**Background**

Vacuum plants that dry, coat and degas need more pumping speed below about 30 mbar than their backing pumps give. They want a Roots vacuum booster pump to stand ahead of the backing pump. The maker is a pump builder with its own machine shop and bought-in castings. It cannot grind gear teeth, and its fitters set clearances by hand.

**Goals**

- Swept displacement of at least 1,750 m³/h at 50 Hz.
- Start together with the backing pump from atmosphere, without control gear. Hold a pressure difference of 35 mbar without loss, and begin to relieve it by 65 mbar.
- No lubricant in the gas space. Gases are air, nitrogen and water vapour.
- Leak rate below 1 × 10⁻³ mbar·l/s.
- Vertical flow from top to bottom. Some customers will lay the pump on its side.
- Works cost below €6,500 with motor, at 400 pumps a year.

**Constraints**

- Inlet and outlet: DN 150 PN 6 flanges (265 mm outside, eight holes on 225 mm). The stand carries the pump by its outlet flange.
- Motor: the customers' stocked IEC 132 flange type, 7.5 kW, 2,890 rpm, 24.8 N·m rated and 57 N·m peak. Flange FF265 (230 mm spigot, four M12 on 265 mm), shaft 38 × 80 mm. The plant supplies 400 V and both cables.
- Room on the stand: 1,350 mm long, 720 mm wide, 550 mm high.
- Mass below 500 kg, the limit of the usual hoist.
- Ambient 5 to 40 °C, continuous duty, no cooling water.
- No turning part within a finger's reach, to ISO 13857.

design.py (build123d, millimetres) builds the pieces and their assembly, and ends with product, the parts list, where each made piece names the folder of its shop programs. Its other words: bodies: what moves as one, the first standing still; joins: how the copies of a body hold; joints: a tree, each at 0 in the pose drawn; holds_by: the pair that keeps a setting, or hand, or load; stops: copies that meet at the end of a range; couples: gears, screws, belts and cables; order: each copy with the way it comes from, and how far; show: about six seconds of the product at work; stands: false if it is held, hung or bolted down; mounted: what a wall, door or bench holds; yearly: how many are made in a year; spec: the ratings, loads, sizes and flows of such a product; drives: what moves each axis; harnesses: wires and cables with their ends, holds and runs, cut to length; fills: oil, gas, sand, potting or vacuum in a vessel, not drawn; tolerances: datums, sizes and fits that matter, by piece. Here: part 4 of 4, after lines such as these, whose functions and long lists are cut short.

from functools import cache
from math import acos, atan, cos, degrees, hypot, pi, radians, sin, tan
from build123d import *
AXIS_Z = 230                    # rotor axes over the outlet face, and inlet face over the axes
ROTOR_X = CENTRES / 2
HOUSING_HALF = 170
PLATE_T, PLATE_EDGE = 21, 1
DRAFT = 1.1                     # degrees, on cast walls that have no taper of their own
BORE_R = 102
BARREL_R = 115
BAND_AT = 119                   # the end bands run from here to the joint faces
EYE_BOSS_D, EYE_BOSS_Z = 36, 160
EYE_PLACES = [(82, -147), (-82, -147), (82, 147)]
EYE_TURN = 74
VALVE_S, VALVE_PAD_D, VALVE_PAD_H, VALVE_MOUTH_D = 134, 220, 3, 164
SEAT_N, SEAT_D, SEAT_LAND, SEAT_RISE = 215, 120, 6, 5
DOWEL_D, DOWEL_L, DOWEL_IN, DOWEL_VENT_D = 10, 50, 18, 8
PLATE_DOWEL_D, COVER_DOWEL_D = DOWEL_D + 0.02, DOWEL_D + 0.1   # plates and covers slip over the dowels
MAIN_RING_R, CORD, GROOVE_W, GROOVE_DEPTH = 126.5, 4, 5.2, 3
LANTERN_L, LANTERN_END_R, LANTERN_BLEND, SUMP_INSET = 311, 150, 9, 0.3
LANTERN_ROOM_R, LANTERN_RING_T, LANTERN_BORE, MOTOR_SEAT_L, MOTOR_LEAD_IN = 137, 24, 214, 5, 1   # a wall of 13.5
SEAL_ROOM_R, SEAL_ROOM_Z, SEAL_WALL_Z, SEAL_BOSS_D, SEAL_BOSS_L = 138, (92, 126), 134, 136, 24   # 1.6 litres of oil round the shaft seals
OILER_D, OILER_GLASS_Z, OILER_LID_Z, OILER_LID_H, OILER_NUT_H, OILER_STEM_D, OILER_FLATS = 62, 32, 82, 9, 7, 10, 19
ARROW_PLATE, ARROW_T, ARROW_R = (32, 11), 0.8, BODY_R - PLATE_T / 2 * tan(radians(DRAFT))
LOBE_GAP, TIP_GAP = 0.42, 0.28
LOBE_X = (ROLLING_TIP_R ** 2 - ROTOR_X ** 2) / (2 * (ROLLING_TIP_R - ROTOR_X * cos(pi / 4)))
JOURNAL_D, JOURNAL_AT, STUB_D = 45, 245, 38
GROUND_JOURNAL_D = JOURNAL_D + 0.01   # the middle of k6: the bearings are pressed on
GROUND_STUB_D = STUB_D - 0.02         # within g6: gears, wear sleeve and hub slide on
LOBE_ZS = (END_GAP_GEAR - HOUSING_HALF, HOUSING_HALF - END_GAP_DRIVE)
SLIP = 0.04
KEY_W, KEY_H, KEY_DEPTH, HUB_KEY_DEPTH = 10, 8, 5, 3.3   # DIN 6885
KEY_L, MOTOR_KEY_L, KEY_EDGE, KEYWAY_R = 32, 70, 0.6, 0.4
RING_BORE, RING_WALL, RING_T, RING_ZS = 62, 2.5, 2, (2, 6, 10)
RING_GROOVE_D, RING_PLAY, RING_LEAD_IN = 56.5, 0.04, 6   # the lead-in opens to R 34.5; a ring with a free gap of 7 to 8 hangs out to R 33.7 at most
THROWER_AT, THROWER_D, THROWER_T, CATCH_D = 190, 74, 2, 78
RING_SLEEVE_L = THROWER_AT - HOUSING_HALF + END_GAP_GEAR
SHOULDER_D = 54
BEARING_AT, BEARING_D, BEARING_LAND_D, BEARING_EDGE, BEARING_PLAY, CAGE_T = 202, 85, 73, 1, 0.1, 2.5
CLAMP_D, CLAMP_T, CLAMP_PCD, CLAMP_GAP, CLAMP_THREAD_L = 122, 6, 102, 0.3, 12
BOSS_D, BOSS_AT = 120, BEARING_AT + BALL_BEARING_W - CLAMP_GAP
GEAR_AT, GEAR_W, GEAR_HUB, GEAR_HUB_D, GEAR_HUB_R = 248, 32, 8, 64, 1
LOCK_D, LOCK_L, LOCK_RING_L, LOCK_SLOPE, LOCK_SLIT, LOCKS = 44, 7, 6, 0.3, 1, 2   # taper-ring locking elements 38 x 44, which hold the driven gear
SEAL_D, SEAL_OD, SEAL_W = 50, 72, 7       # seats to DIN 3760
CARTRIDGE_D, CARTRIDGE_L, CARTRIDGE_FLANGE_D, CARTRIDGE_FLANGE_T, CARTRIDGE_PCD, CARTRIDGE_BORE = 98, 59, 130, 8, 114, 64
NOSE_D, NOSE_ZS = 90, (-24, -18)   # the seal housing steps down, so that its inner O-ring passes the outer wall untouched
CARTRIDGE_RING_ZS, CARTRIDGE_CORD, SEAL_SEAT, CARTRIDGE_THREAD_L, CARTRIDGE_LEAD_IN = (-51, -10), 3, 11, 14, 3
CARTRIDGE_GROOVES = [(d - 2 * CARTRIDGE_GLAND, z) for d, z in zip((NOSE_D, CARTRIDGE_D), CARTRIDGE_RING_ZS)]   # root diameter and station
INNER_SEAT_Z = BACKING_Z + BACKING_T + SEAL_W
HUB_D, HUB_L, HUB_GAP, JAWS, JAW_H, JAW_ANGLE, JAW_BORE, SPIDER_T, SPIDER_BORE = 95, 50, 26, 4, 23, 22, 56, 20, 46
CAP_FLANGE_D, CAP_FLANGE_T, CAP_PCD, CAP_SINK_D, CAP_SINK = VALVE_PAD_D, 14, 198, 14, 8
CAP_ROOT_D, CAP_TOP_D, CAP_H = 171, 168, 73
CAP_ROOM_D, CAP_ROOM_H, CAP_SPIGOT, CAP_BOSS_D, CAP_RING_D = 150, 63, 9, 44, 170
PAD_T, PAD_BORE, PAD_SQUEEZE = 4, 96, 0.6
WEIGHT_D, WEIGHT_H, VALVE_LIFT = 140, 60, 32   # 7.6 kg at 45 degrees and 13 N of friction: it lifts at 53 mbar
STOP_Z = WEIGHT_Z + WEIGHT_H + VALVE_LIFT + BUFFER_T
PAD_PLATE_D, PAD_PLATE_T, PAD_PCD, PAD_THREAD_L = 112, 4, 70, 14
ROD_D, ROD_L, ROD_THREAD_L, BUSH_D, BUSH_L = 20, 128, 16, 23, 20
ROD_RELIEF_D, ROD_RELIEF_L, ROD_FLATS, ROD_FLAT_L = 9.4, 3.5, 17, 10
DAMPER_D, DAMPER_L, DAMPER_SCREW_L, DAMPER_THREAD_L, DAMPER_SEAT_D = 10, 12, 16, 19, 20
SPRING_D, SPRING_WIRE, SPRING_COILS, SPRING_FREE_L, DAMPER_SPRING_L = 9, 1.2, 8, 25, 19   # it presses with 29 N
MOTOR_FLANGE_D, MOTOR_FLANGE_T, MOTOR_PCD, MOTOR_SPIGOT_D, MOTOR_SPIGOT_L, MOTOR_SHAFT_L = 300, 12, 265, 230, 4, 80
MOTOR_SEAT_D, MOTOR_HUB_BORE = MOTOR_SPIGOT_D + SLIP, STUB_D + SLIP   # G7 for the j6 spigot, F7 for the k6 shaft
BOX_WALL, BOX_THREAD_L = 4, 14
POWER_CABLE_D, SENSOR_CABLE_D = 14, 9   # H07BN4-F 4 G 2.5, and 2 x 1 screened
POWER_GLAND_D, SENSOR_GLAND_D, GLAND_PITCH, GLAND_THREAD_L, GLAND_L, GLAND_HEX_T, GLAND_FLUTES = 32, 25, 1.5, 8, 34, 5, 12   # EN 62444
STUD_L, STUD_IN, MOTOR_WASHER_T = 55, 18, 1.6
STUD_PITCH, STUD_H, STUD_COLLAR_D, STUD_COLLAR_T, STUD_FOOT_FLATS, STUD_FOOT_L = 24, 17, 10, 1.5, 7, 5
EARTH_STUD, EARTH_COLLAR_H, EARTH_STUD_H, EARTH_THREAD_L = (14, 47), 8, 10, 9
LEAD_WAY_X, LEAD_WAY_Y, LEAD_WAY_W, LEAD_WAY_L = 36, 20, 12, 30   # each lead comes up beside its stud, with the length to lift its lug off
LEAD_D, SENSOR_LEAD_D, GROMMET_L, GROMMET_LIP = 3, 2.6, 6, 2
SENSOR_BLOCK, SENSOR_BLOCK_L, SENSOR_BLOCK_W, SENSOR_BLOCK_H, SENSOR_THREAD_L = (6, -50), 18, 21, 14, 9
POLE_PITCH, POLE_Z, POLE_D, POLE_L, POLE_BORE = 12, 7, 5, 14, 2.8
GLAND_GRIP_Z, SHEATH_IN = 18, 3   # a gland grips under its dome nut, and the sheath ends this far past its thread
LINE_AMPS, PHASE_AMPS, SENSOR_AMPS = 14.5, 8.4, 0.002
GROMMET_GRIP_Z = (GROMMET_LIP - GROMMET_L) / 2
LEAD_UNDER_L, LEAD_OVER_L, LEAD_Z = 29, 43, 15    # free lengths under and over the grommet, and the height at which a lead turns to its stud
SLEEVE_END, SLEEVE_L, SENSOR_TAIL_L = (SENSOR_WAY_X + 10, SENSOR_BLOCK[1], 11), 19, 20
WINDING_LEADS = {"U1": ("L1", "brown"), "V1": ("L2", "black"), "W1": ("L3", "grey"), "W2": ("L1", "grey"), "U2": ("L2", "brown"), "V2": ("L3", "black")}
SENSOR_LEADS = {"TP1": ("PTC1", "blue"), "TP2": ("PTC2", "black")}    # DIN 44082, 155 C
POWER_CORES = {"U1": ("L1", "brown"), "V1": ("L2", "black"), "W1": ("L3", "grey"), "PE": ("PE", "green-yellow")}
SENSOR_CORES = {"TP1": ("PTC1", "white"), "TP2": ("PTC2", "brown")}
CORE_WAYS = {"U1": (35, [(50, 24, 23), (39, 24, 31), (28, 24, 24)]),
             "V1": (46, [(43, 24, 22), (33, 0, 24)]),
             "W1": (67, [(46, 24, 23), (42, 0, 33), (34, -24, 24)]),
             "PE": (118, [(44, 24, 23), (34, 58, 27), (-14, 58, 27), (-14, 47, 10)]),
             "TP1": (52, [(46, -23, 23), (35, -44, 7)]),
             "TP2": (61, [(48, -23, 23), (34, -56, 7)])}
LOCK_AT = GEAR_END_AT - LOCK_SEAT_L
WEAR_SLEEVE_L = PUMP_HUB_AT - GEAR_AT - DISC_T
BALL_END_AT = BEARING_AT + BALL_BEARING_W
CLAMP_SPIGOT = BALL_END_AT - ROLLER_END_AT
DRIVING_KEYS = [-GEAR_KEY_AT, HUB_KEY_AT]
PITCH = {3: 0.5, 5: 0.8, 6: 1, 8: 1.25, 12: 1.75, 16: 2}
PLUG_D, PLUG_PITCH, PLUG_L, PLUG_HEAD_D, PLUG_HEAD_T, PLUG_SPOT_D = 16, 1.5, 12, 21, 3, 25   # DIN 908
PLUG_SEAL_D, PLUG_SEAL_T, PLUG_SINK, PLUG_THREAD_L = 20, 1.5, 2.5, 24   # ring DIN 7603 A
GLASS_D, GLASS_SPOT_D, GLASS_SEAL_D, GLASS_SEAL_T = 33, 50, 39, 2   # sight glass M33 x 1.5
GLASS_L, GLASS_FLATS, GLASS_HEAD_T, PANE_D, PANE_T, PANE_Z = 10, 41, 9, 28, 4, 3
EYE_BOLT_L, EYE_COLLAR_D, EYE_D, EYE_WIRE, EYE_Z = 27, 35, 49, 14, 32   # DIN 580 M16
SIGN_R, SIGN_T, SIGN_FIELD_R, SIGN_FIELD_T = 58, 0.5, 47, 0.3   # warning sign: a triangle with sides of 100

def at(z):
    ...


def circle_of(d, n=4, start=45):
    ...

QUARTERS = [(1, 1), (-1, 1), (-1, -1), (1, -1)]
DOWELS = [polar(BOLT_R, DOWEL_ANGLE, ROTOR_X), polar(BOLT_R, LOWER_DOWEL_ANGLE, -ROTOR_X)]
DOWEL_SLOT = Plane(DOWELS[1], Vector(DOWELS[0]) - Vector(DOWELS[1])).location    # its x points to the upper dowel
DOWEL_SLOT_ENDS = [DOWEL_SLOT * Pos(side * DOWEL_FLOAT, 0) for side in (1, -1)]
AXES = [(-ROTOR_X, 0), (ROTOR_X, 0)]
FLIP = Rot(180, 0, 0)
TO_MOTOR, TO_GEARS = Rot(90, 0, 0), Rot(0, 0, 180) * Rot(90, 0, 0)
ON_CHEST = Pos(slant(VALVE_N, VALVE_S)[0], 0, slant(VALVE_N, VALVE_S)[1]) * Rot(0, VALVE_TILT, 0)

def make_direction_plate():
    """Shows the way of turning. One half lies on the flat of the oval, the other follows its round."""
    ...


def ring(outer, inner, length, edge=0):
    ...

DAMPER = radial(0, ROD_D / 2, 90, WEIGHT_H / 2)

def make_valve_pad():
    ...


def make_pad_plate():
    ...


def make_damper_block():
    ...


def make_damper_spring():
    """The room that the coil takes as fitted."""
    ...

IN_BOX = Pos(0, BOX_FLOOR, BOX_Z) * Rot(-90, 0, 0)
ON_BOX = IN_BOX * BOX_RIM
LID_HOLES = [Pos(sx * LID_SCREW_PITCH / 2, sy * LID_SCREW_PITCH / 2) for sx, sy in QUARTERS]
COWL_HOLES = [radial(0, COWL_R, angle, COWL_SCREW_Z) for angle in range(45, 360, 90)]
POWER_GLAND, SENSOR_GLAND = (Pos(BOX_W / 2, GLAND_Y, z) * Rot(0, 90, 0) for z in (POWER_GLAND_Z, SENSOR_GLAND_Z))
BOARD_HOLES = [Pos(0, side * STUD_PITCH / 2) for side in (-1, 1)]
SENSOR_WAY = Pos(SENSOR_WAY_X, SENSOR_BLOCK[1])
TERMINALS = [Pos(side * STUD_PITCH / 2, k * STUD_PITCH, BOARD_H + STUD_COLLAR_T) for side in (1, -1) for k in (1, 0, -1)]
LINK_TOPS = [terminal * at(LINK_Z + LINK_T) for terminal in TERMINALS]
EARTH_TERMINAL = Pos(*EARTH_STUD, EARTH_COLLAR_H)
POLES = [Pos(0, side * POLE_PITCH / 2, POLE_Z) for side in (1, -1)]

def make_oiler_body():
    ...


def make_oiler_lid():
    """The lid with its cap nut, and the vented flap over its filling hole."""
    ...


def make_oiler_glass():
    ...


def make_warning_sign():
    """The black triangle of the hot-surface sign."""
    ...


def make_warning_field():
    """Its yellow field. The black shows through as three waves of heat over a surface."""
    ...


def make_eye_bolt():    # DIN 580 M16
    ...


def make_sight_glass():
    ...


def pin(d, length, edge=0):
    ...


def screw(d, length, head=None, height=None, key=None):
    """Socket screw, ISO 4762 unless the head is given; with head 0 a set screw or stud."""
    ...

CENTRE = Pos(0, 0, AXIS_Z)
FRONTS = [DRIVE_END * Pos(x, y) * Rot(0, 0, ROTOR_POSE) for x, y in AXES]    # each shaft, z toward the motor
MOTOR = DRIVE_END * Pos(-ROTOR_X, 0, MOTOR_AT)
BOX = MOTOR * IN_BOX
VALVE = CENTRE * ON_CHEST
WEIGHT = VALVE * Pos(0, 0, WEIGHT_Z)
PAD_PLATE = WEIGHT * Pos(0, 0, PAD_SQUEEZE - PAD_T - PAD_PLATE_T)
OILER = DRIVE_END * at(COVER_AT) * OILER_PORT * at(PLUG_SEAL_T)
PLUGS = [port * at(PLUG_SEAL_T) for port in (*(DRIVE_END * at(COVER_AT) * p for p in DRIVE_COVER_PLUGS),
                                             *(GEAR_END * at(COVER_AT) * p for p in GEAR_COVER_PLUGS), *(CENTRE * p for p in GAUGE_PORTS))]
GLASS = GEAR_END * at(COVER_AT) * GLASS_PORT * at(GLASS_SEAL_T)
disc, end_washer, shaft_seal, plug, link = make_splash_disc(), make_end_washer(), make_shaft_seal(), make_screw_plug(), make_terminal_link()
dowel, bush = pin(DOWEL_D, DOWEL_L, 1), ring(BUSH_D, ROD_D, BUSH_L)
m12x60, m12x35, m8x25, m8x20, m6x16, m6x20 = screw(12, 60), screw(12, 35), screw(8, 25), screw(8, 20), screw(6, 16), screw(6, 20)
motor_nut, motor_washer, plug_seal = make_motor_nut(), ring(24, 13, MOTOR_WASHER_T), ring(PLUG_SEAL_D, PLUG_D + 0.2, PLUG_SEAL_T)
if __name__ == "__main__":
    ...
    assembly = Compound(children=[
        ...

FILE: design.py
        *[WEIGHT * at(z) * bush for z in (0, WEIGHT_H - BUSH_L)],  # Valve bush
        WEIGHT * at(-PAD_T) * make_valve_pad(),  # Valve pad-1
        PAD_PLATE * make_pad_plate(),  # Pad plate-1
        *[PAD_PLATE * hole * FLIP * m6x16 for hole in circle_of(PAD_PCD)],  # Pad screw, thread lock
        WEIGHT * DAMPER * make_damper_block(),  # Damper block-1
        WEIGHT * DAMPER * at(DAMPER_L) * make_damper_spring(),  # Damper spring-1
        WEIGHT * DAMPER * at(DAMPER_L + DAMPER_SPRING_L + DAMPER_SCREW_L) * screw(12, DAMPER_SCREW_L),  # Damper screw, thread lock-1
        OILER * make_oiler_body(),  # Oiler body-1
        OILER * at(OILER_GLASS_Z) * make_oiler_glass(),  # Oiler glass-1
        OILER * at(OILER_LID_Z) * make_oiler_lid(),  # Oiler lid-1
        *[place * plug for place in PLUGS],  # Screw plug
        *[place * at(-PLUG_SEAL_T) * plug_seal for place in (*PLUGS, OILER)],  # Plug sealing ring
        GLASS * make_sight_glass(),  # Sight glass-1
        GLASS * at(PANE_Z) * pin(PANE_D, PANE_T),  # Sight glass window-1
        GLASS * at(-GLASS_SEAL_T) * ring(GLASS_SEAL_D, GLASS_D + 0.3, GLASS_SEAL_T),  # Glass sealing ring-1
        CENTRE * Pos(*EYE_PLACES[0], EYE_BOSS_Z) * Rot(0, 0, EYE_TURN) * make_eye_bolt(),  # Eye bolt-1
        CENTRE * Pos(-ROTOR_X, -HOUSING_HALF - PLATE_T / 2, ARROW_R) * Rot(DRAFT, 0, 0) * make_direction_plate(),  # Direction plate-1
        VALVE * at(CAP_H) * Rot(0, 0, 90) * make_warning_sign(),  # Warning sign-1
        VALVE * at(CAP_H + SIGN_T) * Rot(0, 0, 90) * make_warning_field(),  # Warning sign field-1
    ])


# ================================================================ product
def point(place):
    return [round(v, 3) for v in place.position]


def way(place):
    return [round(v, 6) for v in Plane(place).z_dir]


def copies(name, first, last=None):
    """copies("Key", 3) are the first three; copies("Key", 2, 3) the second to the third."""
    return [f"{name}-{k}" for k in (range(first, last + 1) if last else range(1, first + 1))]


def made(folder, material, finish, **more):
    return {"folder": folder, "material": material, "finish": finish, **more}


def bought(name, material, finish, grams, **more):
    return {"bought": name, "material": material, "finish": finish, "grams": grams, **more}


def thread(male, d, pitch, length, place=Pos()):
    """A thread that runs down from a place."""
    return {"male": male, "d": d, "pitch": pitch, "from": point(place), "to": point(place * at(-length))}


def drawing(datums, *features):
    return {"general": "ISO 2768-mK", "datums": datums, "features": list(features)}


def fit(d, z, size, x=0, **more):
    """A round face about an axis along z."""
    return {"at": [x, d / 2, z], "size": size, **more}


def level(r, z, band, x=0):
    """A plane face square to z."""
    return {"at": [x, r, z], "place": band}


def dowel_hole(place, d=DOWEL_D):
    return {"at": point(place), "d": d, "size": "H7", "position": 0.055}


def dowel_datums(d):
    """The round hole, then a flank of the slot."""
    return [point(Pos(*DOWELS[0], 8)), point(DOWEL_SLOT * Pos(0, d / 2, 8))]


def dowel_fits(d):
    """The round hole and both ends of the slot, which one tool bores."""
    return [dowel_hole(place * at(8), d) for place in (Pos(*DOWELS[0]), *DOWEL_SLOT_ENDS)]


def length_from_foot(r, length, band, *more):
    return drawing([[r, 0, 0]], level(r, length, band), *more)


def cover_drawing(*more):
    return drawing([[0, MAIN_RING_R, 0], *dowel_datums(COVER_DOWEL_D)], *dowel_fits(COVER_DOWEL_D), *more)


def rotor_drawing(stubs, keys=()):
    """Lobes, stubs and keyways are held to the journals. The waists are cut with the lobes, and held as closely."""
    lobe_d = 2 * (BORE_R - TIP_GAP - LOBE_X)
    return drawing([[0, SHOULDER_D / 2, LOBE_ZS[0]], [0, JOURNAL_D / 2, -BEARING_AT - 10], [LOBE_X, lobe_d / 2, 0]],
                   *(fit(GROUND_JOURNAL_D, side * (BEARING_AT + 10), "js5", position=0.025, ra=0.4) for side in (1, -1)),
                   *(fit(lobe_d, 0, [-0.06, 0], side * LOBE_X, position=0.07, ra=1.6) for side in (1, -1)),
                   *(fit(GROUND_STUB_D, z, "js5", position=0.03, ra=0.4) for z in stubs),
                   *({"at": [(STUB_D - KEY_DEPTH) / 2, 0, z + KEY_L / 2], "size": [-0.036, 0], "position": 0.1} for z in keys),    # N9
                   level(SHOULDER_D / 2, LOBE_ZS[1], 0.05))


def hub_drawing(d, size, z, *more):
    """A gear or coupling hub: its back, its bore and its keyway."""
    flanks = [{"at": [(STUB_D + HUB_KEY_DEPTH) / 2, side * KEY_W / 2, z], "place": 0.01} for side in (1, -1)]    # JS9
    return drawing([[0, SHOULDER_D / 2, 0], [0, d / 2, z]], fit(d, z, size, ra=0.8), *flanks, *more)


def put(names, direction, travel):
    return {"put": [names] if isinstance(names, str) else names, "from": direction, "travel": travel}


def dressed(start, length, corners, end):
    """A run that is bent by hand round corners in the terminal box."""
    return {"via": [start, length, *(point(BOX * Pos(*corner)) for corner in corners), end], "dressed": True}


def ring_lug(copy, d, seat, out):
    """A tinned lug to DIN 46237 on an upright stud. Lugs and ferrules are crimped on once the wire has passed its gland or grommet."""
    return {"on": copy, "by": f"ring M{d}", "at": point(BOX * seat), "out": out, "row": ABOVE, "fitted_in_place": True}


def ferrules(side):
    """Both poles of the thermistors' block, one wire under each screw: the cable's side is 1, the motor's -1."""
    return {mark: {"on": f"Block terminal-{k}", "by": "ferrule", "at": point(BOX * Pos(*SENSOR_BLOCK) * pole * Pos(side * POLE_L / 2, 0)),
                   "out": [side, 0, 0], "fitted_in_place": True} for k, (mark, pole) in enumerate(zip(SENSOR_LEADS, POLES), 1)}


def from_stator(hole, **more):
    """Where the motor's own leads leave the stator, under a grommet's hole."""
    return {"on": "Motor case-1", "by": "lead", "at": point(BOX * hole * at(-LEAD_WAY_L)), "out": ABOVE, **more}


def in_grommet(copy, hole):
    return {"by": copy, "at": point(BOX * hole * at(GROMMET_GRIP_Z)), "along": ABOVE}


def winding_leads():
    """Both ends of each phase: from the stator through a grommet, and in two bends onto a stud's collar."""
    ends, holds, runs, wires = {}, {}, [], []
    for k, (terminal, (mark, (net, colour))) in enumerate(zip(TERMINALS, WINDING_LEADS.items()), 1):
        side, grommet = (1, "Lead grommet-1") if terminal.position.X > 0 else (-1, "Lead grommet-2")
        x, y, start, hold = side * LEAD_WAY_X, terminal.position.Y, f"winding {mark}", f"grommet {mark}"
        hole = Pos(x, y + LEAD_WAY_Y)
        ends |= {start: from_stator(hole), mark: ring_lug(f"Terminal stud-{k}", 5, terminal, [side, 0, 0])}
        holds[hold] = in_grommet(grommet, hole)
        runs += [[start, LEAD_UNDER_L, hold], dressed(hold, LEAD_OVER_L, [(x, y + LEAD_WAY_Y, LEAD_Z), (x, y, LEAD_Z)], mark)]
        wires.append([net, f"{start}.1", f"{mark}.1", f"1.5 mm2 silicone 600 V {colour}", PHASE_AMPS])
    return {"name": "Winding leads", "after": "Lead grommet-1", "ends": ends, "holds": holds, "runs": runs, "wires": wires}


def thermistor_leads():
    """The ends of the chain of three thermistors, in a glass-silicone sleeve that ends short of the block."""
    return {"name": "Thermistor leads", "after": "Small grommet-1",
            "ends": {"thermistors": from_stator(SENSOR_WAY, row=BACK, pitch=SENSOR_LEAD_D / 2), **ferrules(-1)},
            "holds": {"grommet": in_grommet("Small grommet-1", SENSOR_WAY), "sleeve end": {"at": point(BOX * Pos(*SLEEVE_END)), "along": RIGHT}},
            "runs": [{"via": ["thermistors", LEAD_UNDER_L, "grommet", SLEEVE_L, "sleeve end"], "cover": "white sleeve"},
                     *(["sleeve end", SENSOR_TAIL_L, mark] for mark in SENSOR_LEADS)],
            "wires": [[net, f"thermistors.{k}", f"{mark}.1", f"0.25 mm2 PTFE 600 V {colour}", SENSOR_AMPS]
                      for k, (mark, (net, colour)) in enumerate(SENSOR_LEADS.items(), 1)]}


def plant_cable(name, kind, d, mm2, amps, gland_copy, gland_place, cores, ends):
    """A cable of the plant, from its gland's mouth inward. The gland grips and seals the sheath; the cores go on singly to their terminals."""
    zs = (GLAND_L, GLAND_GRIP_Z, -GLAND_THREAD_L - SHEATH_IN)
    mouth, grip, sheath_end = (point(MOTOR * gland_place * at(z)) for z in zs)
    lines = [(str(k), mark, net, colour, 0 if net == "PE" else amps) for k, (mark, (net, colour)) in enumerate(cores.items(), 1)]
    return {"name": name, "after": gland_copy,
            "ends": {"plant": {"by": "open", "at": mouth, "out": LEFT}, "sheath": {"on": gland_copy, "by": "strip", "at": sheath_end, "along": LEFT}, **ends},
            "holds": {"gland": {"by": gland_copy, "at": grip, "along": LEFT}},
            "runs": [["plant", zs[0] - zs[1], "gland", zs[1] - zs[2], "sheath"], *(dressed("sheath", *CORE_WAYS[mark], mark) for mark in cores)],
            "cables": [{"kind": f"{len(cores)}x{mm2} {kind}", "d": d, "from": "plant", "to": "sheath",
                        "cores": [[net, k, k, colour, load] for k, _, net, colour, load in lines]}],
            "wires": [[net, f"sheath.{k}", f"{mark}.1", f"{mm2} mm2 flex {colour}", load] for k, mark, net, colour, load in lines]}


PUMP_PAINT, MOTOR_PAINT = "#d3d8e0 paint", "#9db0c8 paint"
MOTOR_NAME = "three-phase motor IEC 132S B5, 7.5 kW, 400 V, 14.5 A, 2890 rpm, IP55, with PTC thermistors"
BOARD_NAME = "terminal board 690 V 25 A, six M5 studs"
BLOCK_NAME = "screw terminal block, 2 poles with wire protectors, 0.25 to 2.5 mm2, 450 V"
# Radial clearance: 0.022 to 0.035 in the ball bearing, 0.05 to 0.08 in the roller bearing. The fit takes about 0.013, and an inner ring 20 K warmer 0.015.
BALL_BEARING = "double-row angular contact ball bearing 3209 C4, 45 x 85 x 30.2, steel cage, stabilised to 150 C"
ROLLER_BEARING = "cylindrical roller bearing NU 2209 C3, 45 x 85 x 23, steel cage, stabilised to 150 C"
LOCK_NAME = "keyless locking element 38 x 44 x 7, pair of slit taper rings"
OILER_NAME, GLASS_NAME = "glass reservoir oiler 110 ml, M16 x 1.5", "vacuum-tight oil sight glass M33 x 1.5"
SIGN_NAME = "warning sign ISO 7010 W017, hot surface, side 100, self-adhesive, for 120 C"
FRONT, BACK, ABOVE, LEFT, RIGHT = [0, -1, 0], [0, 1, 0], [0, 0, 1], [-1, 0, 0], [1, 0, 0]
VALVE_UP, VALVE_DOWN, DAMPER_OUT, KEY_OUT = way(VALVE), way(VALVE * FLIP), way(WEIGHT * DAMPER), way(FRONTS[0] * Rot(0, 90, 0))

product = {
    "name": "Roots vacuum booster pump with overflow valve",
    "yearly": 400,
    "pieces": {
        # Paint is on the outside only: port flanges, joints, bores and rooms are bare
        "Rotor housing": made("rotor_housing", "cast iron", PUMP_PAINT),
        "Bearing plate": made("bearing_plate", "cast iron", PUMP_PAINT),
        "Drive cover": made("drive_cover", "cast iron", PUMP_PAINT, threads=[
            thread(False, 12, PITCH[12], LANTERN_RING_T, Pos(-ROTOR_X, 0, LANTERN_L) * hole) for hole in circle_of(MOTOR_PCD)]),
        "Gear cover": made("gear_cover", "cast iron", PUMP_PAINT),
        "Valve cover": made("valve_cover", "cast iron", PUMP_PAINT, threads=[thread(False, 12, PITCH[12], ROD_THREAD_L + 3, at(STOP_Z) * FLIP)]),
        "Driving rotor": made("driving_rotor", "ductile iron", "steel"),
        "Driven rotor": made("driven_rotor", "ductile iron", "steel"),
        # The teeth are finish-hobbed on the ground bore to ISO 1328 grade 7 (run-out 0.04) and nitrided, in place of being ground
        "Driving gear": made("driving_gear", "nitriding steel 31CrMoV9", "steel"),
        "Driven gear": made("driven_gear", "nitriding steel 31CrMoV9", "steel"),
        "Ring sleeve": made("ring_sleeve", "alloy steel 42CrMo4", "steel"),
        "Oil thrower": made("oil_thrower", "steel C45", "steel"),
        "Ball bearing clamp": made("ball_bearing_clamp", "structural steel S355", "steel"),
        "Roller bearing clamp": made("roller_bearing_clamp", "steel C45", "steel"),
        "Gear spacer": made("gear_spacer", "steel C45", "steel"),
        "Thrust ring": made("thrust_ring", "steel C45", "steel"),
        "Disc collar": made("disc_collar", "steel C45", "steel"),
        "Disc spacer": made("disc_spacer", "steel C45", "steel"),
        "Splash disc": made("splash_disc", "steel DC01", "steel"),
        "End washer": made("end_washer", "steel C45", "steel"),
        "Hub washer": made("hub_washer", "steel C45", "blackened steel"),
        "Wear sleeve": made("wear_sleeve", "bearing steel 100Cr6", "steel"),
        "Seal housing": made("seal_housing", "cast iron", "blackened steel"),
        "Backing ring": made("backing_ring", "stainless steel 304", "stainless steel"),
        "Pump hub": made("pump_hub", "cast iron", "blackened steel"),
        "Motor hub": made("motor_hub", "cast iron", "blackened steel"),
        "Coupling fan": made("coupling_fan", "mild steel S235", "zinc steel"),
        "Coupling guard": made("coupling_guard", "mild steel S235", "zinc steel"),
        "Guard foot": made("guard_foot", "mild steel S235", "zinc steel"),
        "Guide rod": made("guide_rod", "stainless steel 303", "stainless steel", threads=[thread(True, 12, PITCH[12], ROD_THREAD_L - ROD_RELIEF_L, at(ROD_THREAD_L))]),
        "Valve weight": made("valve_weight", "steel C45", "nickel"),
        "Valve pad": made("valve_pad", "rubber FKM", "black rubber"),
        "Valve buffer": made("valve_buffer", "rubber FKM", "black rubber"),
        "Pad plate": made("pad_plate", "stainless steel 304", "stainless steel"),
        "Damper block": made("damper_block", "PEEK", "#c8b89a plastic"),    # friction 0.3 on the dry rod
        "Damper spring": made("damper_spring", "stainless steel 304", "stainless steel"),
        "Direction plate": made("direction_plate", "aluminium 5052-H32", "black paint"),
        "Motor case": bought(MOTOR_NAME, "aluminium", MOTOR_PAINT, 34500, threads=[
            *(thread(False, 5, PITCH[5], BOX_THREAD_L, seat * hole) for seat, holes in ((ON_BOX, LID_HOLES), (IN_BOX, BOARD_HOLES), (Pos(), COWL_HOLES)) for hole in holes),
            thread(False, 6, PITCH[6], BOX_THREAD_L, IN_BOX * Pos(*EARTH_STUD)), thread(False, 3, PITCH[3], SENSOR_THREAD_L, IN_BOX * Pos(*SENSOR_BLOCK)),
            thread(False, POWER_GLAND_D, GLAND_PITCH, BOX_WALL, POWER_GLAND), thread(False, SENSOR_GLAND_D, GLAND_PITCH, BOX_WALL, SENSOR_GLAND)]),
        "Motor shaft": bought(MOTOR_NAME, "steel", "steel", 12000),
        "Motor cowl": bought(MOTOR_NAME, "steel", MOTOR_PAINT, 1400),
        "Terminal board": bought(BOARD_NAME, "bakelite", "black plastic", 90),
        "Terminal stud": bought(BOARD_NAME, "brass", "brass", 5.5, threads=[thread(True, 5, PITCH[5], STUD_H, at(STUD_H))]),
        "Terminal link": bought("terminal link for M5 studs, 24 between centres", "brass", "brass", 4),
        "Earth stud": bought("earth terminal stud M6 with toothed lock washer, nickel-plated", "brass", "nickel", 10, threads=[
            thread(True, 6, PITCH[6], EARTH_THREAD_L), thread(True, 6, PITCH[6], EARTH_STUD_H, at(EARTH_COLLAR_H + EARTH_STUD_H))]),
        "Terminal spring washer": bought("conical spring washer NF E 25-511 Z, M5", "spring steel", "zinc steel", 0.5),
        "Earth spring washer": bought("conical spring washer NF E 25-511 Z, M6", "spring steel", "zinc steel", 0.8),
        "Terminal block": bought(BLOCK_NAME, "steatite", "white plastic", 11),
        "Block terminal": bought(BLOCK_NAME, "brass", "nickel", 2),
        "Lead grommet": bought("oval grommet 60 x 12 for three leads of 3, silicone, 180 C", "silicone", "black rubber", 7),
        "Small grommet": bought("grommet 8 x 2.6, silicone, 180 C", "silicone", "black rubber", 0.6),
        "Terminal box lid": bought("terminal box lid with gasket, IEC 132", "aluminium", MOTOR_PAINT, 300),
        "Power gland": bought("cable gland M32 x 1.5, IP68, with sealing ring and strain relief, for cables of 11 to 21", "PA6", "light grey plastic", 35, threads=[thread(True, POWER_GLAND_D, GLAND_PITCH, GLAND_THREAD_L)]),
        "Sensor gland": bought("cable gland M25 x 1.5, IP68, with sealing ring and strain relief, for cables of 6 to 13", "PA6", "light grey plastic", 22, threads=[thread(True, SENSOR_GLAND_D, GLAND_PITCH, GLAND_THREAD_L)]),
        "Lid toothed washer": bought("toothed lock washer DIN 6797 J 5.3", "spring steel", "zinc steel", 0.2),
        "Motor washer": bought("toothed contact washer for earthing, M12, 24 x 1.6", "spring steel", "zinc steel", 4),
        "Ball bearing inner": bought(BALL_BEARING, "bearing steel 100Cr6", "steel", 340),
        "Ball bearing outer": bought(BALL_BEARING, "bearing steel 100Cr6", "steel", 300),
        "Roller bearing inner": bought(ROLLER_BEARING, "bearing steel 100Cr6", "steel", 310),
        "Roller bearing outer": bought(ROLLER_BEARING, "bearing steel 100Cr6", "steel", 220),
        "Piston ring": bought("piston ring 62 x 57 x 2, split, free gap 7 to 8", "cast iron", "cast iron", 7, flexible=True),
        "Shaft seal": bought("radial shaft seal for pressure, form BABSL 50 x 72 x 7, FKM, 2 bar at 3000 rpm", "rubber FKM", "brown rubber", 30),
        # Under the end screw's 30 kN the two locking elements hold 195 N m (friction 0.12); the motor's peak is 57.
        "Locking ring inner": bought(LOCK_NAME, "steel", "steel", 9),
        "Locking ring outer": bought(LOCK_NAME, "steel", "steel", 10),
        "Circlip": bought("circlip for bores DIN 472 72 x 2.5", "spring steel", "blackened steel", 18, flexible=True),
        "Rod circlip": bought("circlip for shafts DIN 471 20 x 1.2, stainless", "stainless spring steel 301", "stainless steel", 1.3, flexible=True),
        "Main O-ring": bought("O-ring 335 x 4, FKM", "rubber FKM", "black rubber", 25),
        "Duct O-ring": bought("O-ring 9 x 2, FKM", "rubber FKM", "black rubber", 0.2),
        "Oil duct O-ring": bought("O-ring 13 x 2, FKM", "rubber FKM", "black rubber", 0.3),
        "Valve O-ring": bought("O-ring 170 x 4, FKM", "rubber FKM", "black rubber", 13),
        "Seal housing O-ring": bought("O-ring 92 x 3, FKM", "rubber FKM", "black rubber", 4),
        "Seal nose O-ring": bought("O-ring 84 x 3, FKM", "rubber FKM", "black rubber", 3.6),
        "Sleeve O-ring": bought("O-ring 37.5 x 2.5, FKM", "rubber FKM", "black rubber", 1),
        "Coupling spider": bought("jaw coupling spider size 42, 92 Shore A, 265 N m", "rubber PU", "orange rubber", 80),
        "Valve bush": bought("wrapped dry bush ISO 3547, 20 x 23 x 20, PTFE lined", "phosphor bronze", "bronze", 16),
        "Key": bought("parallel key DIN 6885 A 10 x 8 x 32", "steel C45", "steel", 19),
        "Motor key": bought("parallel key DIN 6885 A 10 x 8 x 70", "steel C45", "steel", 43),

        "Oiler body": bought(OILER_NAME, "brass", "nickel", 220, threads=[thread(True, PLUG_D, PLUG_PITCH, PLUG_L)]),
        "Oiler glass": bought(OILER_NAME, "glass", "clear", 60),
        "Oiler lid": bought(OILER_NAME, "brass", "chrome", 60),
        "Sight glass": bought(GLASS_NAME, "aluminium", "aluminium", 35, threads=[thread(True, GLASS_D, PLUG_PITCH, GLASS_L)]),
        "Sight glass window": bought(GLASS_NAME, "glass", "clear", 6),
        "Screw plug": bought("screw plug DIN 908 M16 x 1.5", "steel", PUMP_PAINT, 24, threads=[thread(True, PLUG_D, PLUG_PITCH, PLUG_L)]),
        "Plug sealing ring": bought("sealing ring DIN 7603 A 16 x 20 x 1.5", "aluminium", "aluminium", 0.5),
        "Glass sealing ring": bought("sealing ring DIN 7603 A 33 x 39 x 2", "aluminium", "aluminium", 1.8),
        "Eye bolt": bought("lifting eye bolt DIN 580 M16, 700 kg", "steel", PUMP_PAINT, 280, threads=[thread(True, 16, PITCH[16], EYE_BOLT_L)]),
        "Warning sign": bought(SIGN_NAME, "aluminium", "black paint", 6),
        "Warning sign field": bought(SIGN_NAME, "aluminium", "#f9c80e paint", 2),
        # Thread lock also goes on the clamp screws, the seal housing screws, the hub set screw, the motor studs and the guide rod.
        # The shaft screws are tightened to 60 N m (30 kN), the clamp screws to 6 N m.
        "Dowel": {"bought": "ISO2338 10x50"},
        "Cover screw": {"bought": "ISO4762 M12x60", "finish": PUMP_PAINT},
        "Plate screw": {"bought": "ISO4762 M8x25"},
        "Clamp screw": {"bought": "ISO4762 M6x16"},
        "Shaft screw, thread lock": {"bought": "ISO4762 M12x35"},
        "Seal housing screw": {"bought": "ISO4762 M6x20"},
        "Fan screw, thread lock": {"bought": "ISO7380 M6x12"},
        "Guard screw, thread lock": {"bought": "ISO7380 M6x12"},
        "Hub set screw": {"bought": "ISO4026 M8x20"},
        "Valve cover screw": {"bought": "ISO4762 M8x20", "finish": PUMP_PAINT},
        "Pad screw, thread lock": {"bought": "ISO4762 M6x16", "finish": "stainless steel"},
        "Damper screw, thread lock": {"bought": "ISO4762 M12x16", "finish": "stainless steel"},
        "Lid screw": {"bought": "ISO7045 M5x16", "finish": "zinc steel"},
        "Board screw": {"bought": "ISO7045 M5x16", "finish": "zinc steel"},
        "Block screw": {"bought": "ISO7045 M3x20", "finish": "zinc steel"},
        # The terminal nuts are tightened to 2 N m, the earth nut to 3 N m.
        "Terminal washer": {"bought": "ISO7089 M5", "material": "brass", "finish": "brass"},
        "Terminal nut": {"bought": "ISO4032 M5", "material": "brass", "finish": "brass"},
        "Earth nut": {"bought": "ISO4032 M6", "material": "brass", "finish": "brass"},
        "Cowl screw": {"bought": "ISO7045 M5x12", "finish": MOTOR_PAINT},
        "Motor stud": {"bought": f"ROD M12x{STUD_L}", "finish": "zinc steel"},
        "Motor nut": {"bought": "ISO4032 M12", "finish": "zinc steel"},
    },
    "bodies": {
        "frame": ["Rotor housing-1"],
        "driving rotor": ["Driving rotor-1", "Ring sleeve-1", "Ring sleeve-3", "Oil thrower-1", "Oil thrower-3", "Roller bearing inner-1", "Ball bearing inner-1",
                          "Gear spacer-1", *copies("Key", 2), "Driving gear-1", "Disc collar-1", "End washer-1", "Shaft screw, thread lock-1", "Shaft screw, thread lock-4",
                          "Disc spacer-1", *copies("Splash disc", 2), "Wear sleeve-1", "Sleeve O-ring-1", "Pump hub-1", "Coupling fan-1", *copies("Fan screw, thread lock", 4),
                          "Hub washer-1", "Coupling spider-1", "Motor hub-1", "Hub set screw-1", "Motor key-1", "Motor shaft-1"],
        "driven rotor": ["Driven rotor-1", "Ring sleeve-2", "Ring sleeve-4", "Oil thrower-2", "Oil thrower-4", "Roller bearing inner-2", "Ball bearing inner-2",
                         "Gear spacer-2", "Driven gear-1", *copies("Locking ring inner", LOCKS), *copies("Locking ring outer", LOCKS), "Thrust ring-1",
                         *copies("End washer", 2, 3), *copies("Shaft screw, thread lock", 2, 3)],
        "valve": ["Valve weight-1", *copies("Valve bush", 2), "Valve pad-1", "Pad plate-1", *copies("Pad screw, thread lock", 4), "Damper block-1", "Damper spring-1",
                  "Damper screw, thread lock-1"],
    },
    # Seals, grommets and bushes are sold oversize and drawn as fitted; the dowels are m6 in H7, tapped in and shut in by the covers
    "joins": [
        *([dowel, "Rotor housing-1", "press"] for dowel in copies("Dowel", 4)),
        *([f"{kind} bearing inner-{k}", shaft, "press"] for kind in ("Ball", "Roller") for k, shaft in ((1, "Driving rotor-1"), (2, "Driven rotor-1"))),
        *([seal, "Seal housing-1", "press"] for seal in copies("Shaft seal", 2)),
        *([bush, "Valve weight-1", "press"] for bush in copies("Valve bush", 2)),
        ["Valve buffer-1", "Guide rod-1", "press"],
        *([grommet, "Motor case-1", "press"] for grommet in (*copies("Lead grommet", 2), "Small grommet-1")),
        ["Coupling guard-1", "Guard foot-1", "weld"],    # eight TIG stitches round the outside
        ["Direction plate-1", "Bearing plate-1", "glue"],
        ["Warning sign-1", "Valve cover-1", "glue"],
        ["Warning sign field-1", "Warning sign-1", "glue"],
    ],
    "joints": [
        {"name": "driving rotor", "type": "hinge", "on": "frame", "moves": "driving rotor", "at": point(FRONTS[0]), "axis": FRONT},
        {"name": "driven rotor", "type": "hinge", "on": "frame", "moves": "driven rotor", "at": point(FRONTS[1]), "axis": FRONT},
        {"name": "overflow valve", "type": "slide", "on": "frame", "moves": "valve", "at": point(WEIGHT), "axis": VALVE_UP, "range": [0, VALVE_LIFT],
         "holds_by": "load"},    # gas lifts it and its weight shuts it; it is also free to turn on its rod
    ],
    "stops": [{"joint": "overflow valve", "at": 0, "between": ["Valve pad-1", "Rotor housing-1"]},
              {"joint": "overflow valve", "at": VALVE_LIFT, "between": ["Valve weight-1", "Valve buffer-1"]}],
    "couples": [{"follows": "driven rotor", "drive": "driving rotor", "ratio": -1, "between": ["Driven gear-1", "Driving gear-1"]}],
    # 7.5 kW at 2890 rpm, coupled directly; 50 mbar across the rotors asks for 9.1 N m
    "drives": [{"joint": "driving rotor", "by": ["Motor case-1", "Motor shaft-1"], "rated": 24.8, "peak": 57, "speed": 2890 * 6, "brake": False}],
    # Supply: 3 x 400 V, 50 Hz, 14.5 A from the plant's isolator, contactor and motor-protective breaker (set to 14.5 A), which stand apart with the stop button.
    #   4 G 2.5 through the M32 gland: L1, L2, L3 to U1, V1, W1, which turns the shaft anticlockwise seen from the fan; PE to the earth stud.
    #   The lid is earthed through its four screws, and the pump through the motor's bare flange face and four studs, all with toothed washers.
    # Winding: six leads of 1.5 mm2 with 8.4 A each, linked in delta: U1-W2, V1-U2, W1-V2.
    # Thermistors: 2.5 V, 2 mA from the plant's trip relay, which drops the contactor. 2 x 1 mm2 through the M25 gland to TP1 and TP2;
    #   the screen is earthed at the relay, and cut back under a shrink sleeve here.
    # The pump is wired in on site and has no cord of its own: both cables are the plant's, and go on uncut from the glands' mouths.
    "harnesses": [
        winding_leads(),
        thermistor_leads(),
        plant_cable("Supply cable", "H07BN4-F rubber cable 450/750 V, 90 C", POWER_CABLE_D, 2.5, LINE_AMPS, "Power gland-1", POWER_GLAND, POWER_CORES,
                    {**{mark: ring_lug(f"Terminal stud-{k}", 5, top, RIGHT) for k, (mark, top) in enumerate(zip(("U1", "V1", "W1"), LINK_TOPS), 1)},
                     "PE": ring_lug("Earth stud-1", 6, EARTH_TERMINAL, LEFT)}),
        plant_cable("Thermistor cable", "screened PUR control cable 300/500 V", SENSOR_CABLE_D, 1, SENSOR_AMPS, "Sensor gland-1", SENSOR_GLAND, SENSOR_CORES,
                    ferrules(1)),
    ],
    "order": [
        {"put": ["Rotor housing-1"]},
        *({"group": f"sleeve {k}", "steps": [{"put": [f"Ring sleeve-{k}"]}, put(copies("Piston ring", 3 * k - 2, 3 * k), side, 20)]}
          for k, side in enumerate((BACK, BACK, FRONT, FRONT), 1)),
        {"group": "drive end plate", "steps": [{"put": ["Bearing plate-1"]}, put("Main O-ring-1", BACK, 10)]},
        {"group": "gear end plate", "steps": [{"put": ["Bearing plate-2"]}, put("Main O-ring-3", FRONT, 10)]},
        put([*copies("Dowel", 2), *copies("Duct O-ring", 2), *copies("Oil duct O-ring", 2)], FRONT, 30),
        put("@drive end plate", FRONT, 50), put(copies("Plate screw", 4), FRONT, 40),
        put("Driving rotor-1", BACK, 600), put("Driven rotor-1", BACK, 600),    # strips of 0.25 centre them in the bores until the bearings are in
        put([*copies("Dowel", 3, 4), *copies("Duct O-ring", 3, 4), *copies("Oil duct O-ring", 3, 4)], BACK, 140),
        put("@gear end plate", BACK, 140), put(copies("Plate screw", 5, 8), BACK, 40),
        # gear end
        put("@sleeve 3", BACK, 140), put("@sleeve 4", BACK, 140), put(copies("Oil thrower", 3, 4), BACK, 120),
        *(put([f"Ball bearing inner-{k}", f"Ball bearing outer-{k}"], BACK, 110) for k in (1, 2)),
        put(copies("Ball bearing clamp", 2), BACK, 80), put(copies("Clamp screw", 9, 16), BACK, 30),
        # drive end
        put("@sleeve 1", FRONT, 240), put("@sleeve 2", FRONT, 240), put(copies("Oil thrower", 2), FRONT, 220),
        *(put([f"Roller bearing inner-{k}", f"Roller bearing outer-{k}"], FRONT, 210) for k in (1, 2)),
        put(copies("Roller bearing clamp", 2), FRONT, 190), put(copies("Clamp screw", 8), FRONT, 30),
        put(["End washer-3", "Disc spacer-1"], FRONT, 190), put("Shaft screw, thread lock-3", FRONT, 40), put("Splash disc-1", FRONT, 160),
        put("Sleeve O-ring-1", FRONT, 160), put("Wear sleeve-1", FRONT, 160),
        # gears: the keyed one is clamped for good; then feelers hold the lobe gaps equal within 0.05 while the driven one is locked
        put(copies("Gear spacer", 2), BACK, 80), put("Key-1", KEY_OUT, 15),
        {"group": "gear pair", "steps": [{"put": ["Driving gear-1"]}, put("Driven gear-1", [1, 0, 0], 15)]}, put("@gear pair", BACK, 60),
        put("Splash disc-2", BACK, 20), put("Disc collar-1", BACK, 20), put("End washer-1", BACK, 20), put("Shaft screw, thread lock-1", BACK, 40),
        *(put([f"Locking ring outer-{k}", f"Locking ring inner-{k}"], BACK, 30) for k in range(1, LOCKS + 1)),
        put("Thrust ring-1", BACK, 20), put("End washer-2", BACK, 20), put("Shaft screw, thread lock-2", BACK, 40),
        # covers and shaft seals
        put("Main O-ring-4", BACK, 130), put("Gear cover-1", BACK, 140), put(copies("Cover screw", 9, 16), BACK, 200),
        put("Main O-ring-2", FRONT, 220), put("Drive cover-1", FRONT, 220), put(copies("Cover screw", 8), FRONT, 370),
        {"group": "seal housing", "steps": [{"put": ["Seal housing-1"]}, put("Shaft seal-1", BACK, 25), put("Shaft seal-2", FRONT, 20),
                                            put("Backing ring-1", BACK, 20), put("Circlip-1", BACK, 20),
                                            put(["Seal housing O-ring-1", "Seal nose O-ring-1"], BACK, 60)]},
        put("@seal housing", FRONT, 250), put(copies("Seal housing screw", 4), FRONT, 200),
        # coupling and motor
        {"put": ["Key-2"], "path": [[15 * v for v in KEY_OUT], [160 * v for v in FRONT]]},
        {"group": "guard", "steps": [{"put": ["Guard foot-1"]}, put("Coupling guard-1", FRONT, 20)]},
        put("@guard", FRONT, 190), put(copies("Guard screw, thread lock", 4), FRONT, 200),
        {"group": "pump hub", "steps": [{"put": ["Pump hub-1"]}, put("Coupling fan-1", BACK, 40), put(copies("Fan screw, thread lock", 4), BACK, 20)]},
        put("@pump hub", FRONT, 180), put("Hub washer-1", FRONT, 120), put("Shaft screw, thread lock-4", FRONT, 140), put("Coupling spider-1", FRONT, 120),
        put(copies("Motor stud", 4), FRONT, 30),
        {"group": "motor", "steps": [    # it comes assembled, with its leads on their terminals: only the links and the hub are fitted
            {"put": ["Motor case-1", "Motor shaft-1", "Motor cowl-1"]}, *(put(f"Cowl screw-{k}", way(MOTOR * hole), 20) for k, hole in enumerate(COWL_HOLES, 1)),
            put(["Terminal board-1", *copies("Terminal stud", 6)], ABOVE, 60), put(["Terminal block-1", *copies("Block terminal", 2)], ABOVE, 60),
            put([*copies("Board screw", 2), "Block screw-1", "Earth stud-1"], ABOVE, 70), put([*copies("Lead grommet", 2), "Small grommet-1"], ABOVE, 60),
            put(copies("Terminal washer", 6), ABOVE, 40), put(copies("Terminal nut", 6), ABOVE, 40), put(copies("Terminal link", 3), ABOVE, 40),
            put(copies("Terminal spring washer", 4, 6), ABOVE, 40), put(copies("Terminal nut", 10, 12), ABOVE, 40),
            put("Motor key-1", KEY_OUT, 15), put("Motor hub-1", BACK, 70), put("Hub set screw-1", KEY_OUT, 30)]},
        put("@motor", FRONT, 120),
        *({"put": [f"{name}-{k}"], "path": [[0, seat - (STUD_L - STUD_IN + 1), 0], [80 * sx, 0, 0]]}
          for name, seat in (("Motor washer", MOTOR_FLANGE_T), ("Motor nut", MOTOR_FLANGE_T + MOTOR_WASHER_T)) for k, (sx, _) in enumerate(QUARTERS, 1)),
        # overflow valve
        {"group": "valve", "steps": [
            {"put": ["Valve weight-1"]}, put("Valve bush-1", VALVE_DOWN, 30), put("Valve bush-2", VALVE_UP, 30), put("Valve pad-1", VALVE_DOWN, 20),
            put("Pad plate-1", VALVE_DOWN, 20), put(copies("Pad screw, thread lock", 4), VALVE_DOWN, 25)]},
        {"group": "valve cover", "steps": [    # the damper goes in last, when the rod is there to bear its block
            {"put": ["Valve cover-1"]}, put(["Guide rod-1", "Valve O-ring-1"], VALVE_DOWN, 70), put("Valve buffer-1", VALVE_DOWN, 140),
            put("@valve", VALVE_DOWN, 120), put("Rod circlip-1", VALVE_DOWN, 25),
            put("Damper block-1", DAMPER_OUT, 110), put("Damper spring-1", DAMPER_OUT, 100), put("Damper screw, thread lock-1", DAMPER_OUT, 80)]},
        put("@valve cover", VALVE_UP, 100), put(copies("Valve cover screw", 4), VALVE_UP, 30),
        # fittings
        *(put(f"{name}-{k}", way(place), 20) for k, place in enumerate(PLUGS, 1) for name in ("Plug sealing ring", "Screw plug")),
        put("Glass sealing ring-1", BACK, 20), put(f"Plug sealing ring-{len(PLUGS) + 1}", ABOVE, 20),
        put(["Sight glass-1", "Sight glass window-1"], BACK, 20), put(["Oiler body-1", "Oiler glass-1", "Oiler lid-1"], ABOVE, 20),
        put(["Eye bolt-1", "Direction plate-1"], ABOVE, 35),
        put(["Warning sign-1", "Warning sign field-1"], VALVE_UP, 20),
        # the plant's cables are drawn through the glands into the open box; then their lugs are clamped, and the lid goes on
        put(["Power gland-1", "Sensor gland-1"], RIGHT, 20),
        put([*copies("Terminal spring washer", 3), "Earth spring washer-1"], ABOVE, 40), put([*copies("Terminal nut", 7, 9), "Earth nut-1"], ABOVE, 40),
        put("Terminal box lid-1", ABOVE, 20), *(put(copies(name, 4), way(MOTOR * ON_BOX), 50) for name in ("Lid toothed washer", "Lid screw")),
    ],
    "show": [{"move": {"driving rotor": 360, "overflow valve": VALVE_LIFT}, "seconds": 1.5, "steady": True},
             {"move": {"driving rotor": 720}, "seconds": 1.5, "steady": True},
             {"move": {"driving rotor": 1080, "overflow valve": 0}, "seconds": 1.5, "steady": True},
             {"move": {"driving rotor": 1440}, "seconds": 1.5, "steady": True}],
    # Each sump has its own filler, level and drain: the drive end is filled until its level plug spills, the gear end to the middle of the glass.
    # The oiler is filled to a quarter of its glass when cold, which leaves 80 ml for the 65 that the seal oil grows by.
    "fills": [{"in": "Gear cover-1", "of": "mineral oil", "litres": 2.4},
              {"in": "Drive cover-1", "of": "mineral oil", "litres": 2.8}],    # 1.2 in the sump, 1.6 round the shaft seals
    # At their limits, bores, dowels, seats, bearings and lobes together take 0.18 of the 0.19 that is left at the hot tips.
    # The timing is set at assembly, so no keyway enters it; its error of 0.03 and half the backlash leave 0.24 of the 0.29 between the hot lobes.
    "tolerances": {
        "Rotor housing": drawing([[0, HOUSING_HALF, BARREL_R], *(point(TO_GEARS * Pos(*p, HOUSING_HALF - 8)) for p in DOWELS)],
                                 *({"at": [x, BAND_AT, 0], "d": 2 * BORE_R, "size": "H7", "position": 0.045, "ra": 1.6} for x, _ in AXES),
                                 *(dowel_hole(end * Pos(*p, HOUSING_HALF - 8)) for end in (TO_MOTOR, TO_GEARS) for p in DOWELS),
                                 {"at": [0, -HOUSING_HALF, BARREL_R], "place": 0.04, "ra": 0.8},
                                 {"at": point(ON_CHEST * at(-CAP_SPIGOT / 2)), "d": VALVE_MOUTH_D, "size": "H8"}),
        "Bearing plate": drawing([[0, BARREL_R, 0], *dowel_datums(PLATE_DOWEL_D)],
                                 *(fit(BEARING_D, BEARING_AT - HOUSING_HALF + 15, "H6", x, position=0.035, ra=0.8) for x, _ in AXES),
                                 *(fit(RING_BORE, RING_ZS[1], "H7", x, position=0.05, ra=0.8) for x, _ in AXES),
                                 *(level(CATCH_D / 2 + 2, BEARING_AT - HOUSING_HALF, 0.025, x) for x, _ in AXES),
                                 *(level(CLAMP_PCD / 2, BOSS_AT - HOUSING_HALF, 0.025, x) for x, _ in AXES),    # the clamps nip by 0.13 at least
                                 *dowel_fits(PLATE_DOWEL_D)),
        "Gear cover": cover_drawing(),
        "Drive cover": cover_drawing(fit(MOTOR_SEAT_D, LANTERN_L - MOTOR_SEAT_L / 2, "JS7", -ROTOR_X, position=0.08), level(MOTOR_PCD / 2, LANTERN_L, 0.05, -ROTOR_X),
                                     *(fit(d, SEAL_WALL_Z + z, "H7", -ROTOR_X, position=0.05, ra=0.8) for d, z in zip((NOSE_D, CARTRIDGE_D), CARTRIDGE_RING_ZS))),
        "Seal housing": drawing([[0, CARTRIDGE_PCD / 2, 0], [0, CARTRIDGE_D / 2 - SLIP, -4]],
                                fit(CARTRIDGE_D - 2 * SLIP, -4, "js7"), fit(NOSE_D - 2 * SLIP, INNER_SEAT_Z - 2, "js7", position=0.04),
                                *(fit(SEAL_OD, z, "H8", position=0.05, ra=1.6) for z in (INNER_SEAT_Z - SEAL_W / 2, 1)),
                                *(fit(d, z, "h9", ra=1.6) for d, z in CARTRIDGE_GROOVES)),
        "Valve cover": drawing([[0, CAP_PCD / 2, 0]], fit(VALVE_MOUTH_D - 2 * SLIP, -CAP_SPIGOT / 2, "h8")),
        "Valve weight": drawing([[0, SEAT_D / 2, 0]], fit(BUSH_D, BUSH_L / 2, "H7")),
        "Guide rod": drawing([[0, ROD_D / 2 - 2, 0]], fit(ROD_D - SLIP, -ROD_L / 2, "js7", ra=0.4)),
        "Ring sleeve": length_from_foot(SHOULDER_D / 2, RING_SLEEVE_L, 0.01, fit(JOURNAL_D + SLIP, RING_ZS[1], "H7"),
                                        *(level(RING_BORE / 2 - 1, z + side, 0.02) for z in RING_ZS for side in (-RING_PLAY, RING_T + RING_PLAY))),
        "Oil thrower": length_from_foot(SHOULDER_D / 2 - 2, BEARING_AT - THROWER_AT, 0.01, fit(JOURNAL_D + SLIP, THROWER_T, "H8")),
        "Gear spacer": length_from_foot(SHOULDER_D / 2 - 2, GEAR_AT - BALL_END_AT, 0.02, fit(JOURNAL_D + SLIP, 4, "H8")),
        **{name: drawing([[0, SHOULDER_D / 2 - 2, 0]], fit(d + SLIP, 4, "H8")) for name, d in (("Disc spacer", JOURNAL_D), ("Disc collar", STUB_D))},
        "Roller bearing clamp": drawing([[0, CLAMP_D / 2 - 2, 0]], level(CATCH_D / 2 + 1, -CLAMP_SPIGOT, 0.05)),
        "Driving rotor": rotor_drawing(DRIVING_KEYS, DRIVING_KEYS),
        "Driven rotor": rotor_drawing([-LOCK_AT]),
        "Driving gear": hub_drawing(STUB_D, "H6", GEAR_W / 2, level(SHOULDER_D / 2, GEAR_W + GEAR_HUB, 0.02)),
        "Driven gear": drawing([[0, SHOULDER_D / 2, 0], [0, STUB_D / 2, GEAR_W / 2]],
                               fit(STUB_D, GEAR_W / 2, "H6", ra=0.8), fit(LOCK_D, GEAR_W, "H7", position=0.03, ra=0.8)),
        "Pump hub": hub_drawing(STUB_D, "H7", HUB_L / 2),
        "Motor hub": hub_drawing(MOTOR_HUB_BORE, "JS7", HUB_L / 4),
        "Wear sleeve": drawing([[SEAL_D / 2 - 2, 0, 0], [0, STUB_D / 2, WEAR_SLEEVE_L / 2]],
                               fit(STUB_D, WEAR_SLEEVE_L / 2, "H7"), fit(SEAL_D, WEAR_SLEEVE_L / 2, "h11", position=0.02, ra=0.4)),
    },
    "stands": False,
    "mounted": ["Rotor housing-1"],    # bolted to the pump stand by its outlet flange; feet are an extra
    "spec": {
        "grams": 406000,
        "size": [1225, 640, 485],
        "volts": 400, "watts": 7500, "rpm": 2890, "ip": 55, "mbar": 0.01, "range_c": [5, 40],
        "mates": [["Rotor housing-1", "PN6 flange 150, PCD 225", [0, 0, 2 * AXIS_Z], [0, 0, 1]],
                  ["Rotor housing-1", "PN6 flange 150, PCD 225", [0, 0, 0], [0, 0, -1]],
                  ["Drive cover-1", "FF265 lantern seat, PCD 265", point(MOTOR), FRONT],
                  ["Motor case-1", "IEC 132 B5 motor", point(MOTOR), BACK]],
        "vacuum": ["Rotor housing-1", *copies("Bearing plate", 2), "Gear cover-1", "Drive cover-1", "Valve cover-1"],
        "wetted": ["Rotor housing-1", *copies("Bearing plate", 2), "Driving rotor-1", "Driven rotor-1", "Valve cover-1", "Valve weight-1", "Valve pad-1",
                   "Pad plate-1", "Guide rod-1", "Valve buffer-1", "Rod circlip-1", "Valve O-ring-1", *copies("Valve bush", 2), *copies("Pad screw, thread lock", 4),
                   "Damper block-1", "Damper spring-1", "Damper screw, thread lock-1", *copies("Ring sleeve", 4), *copies("Piston ring", 12)],
        "meets": ["air", "N2", "water vapour"],
        "loads": [{"joint": "driving rotor", "newton_metres": 24.8}],
        # The overflow, from the outlet back to the inlet. The pumped gas has no open passage: the lobes carry it down in shut pockets.
        "flows": [{"of": "air", "bar": 0.05, "in": [0, 0, 5], "out": [0, 0, 2 * AXIS_Z - 5], "open": {"overflow valve": VALVE_LIFT}, "bore": 30}],
    },
}
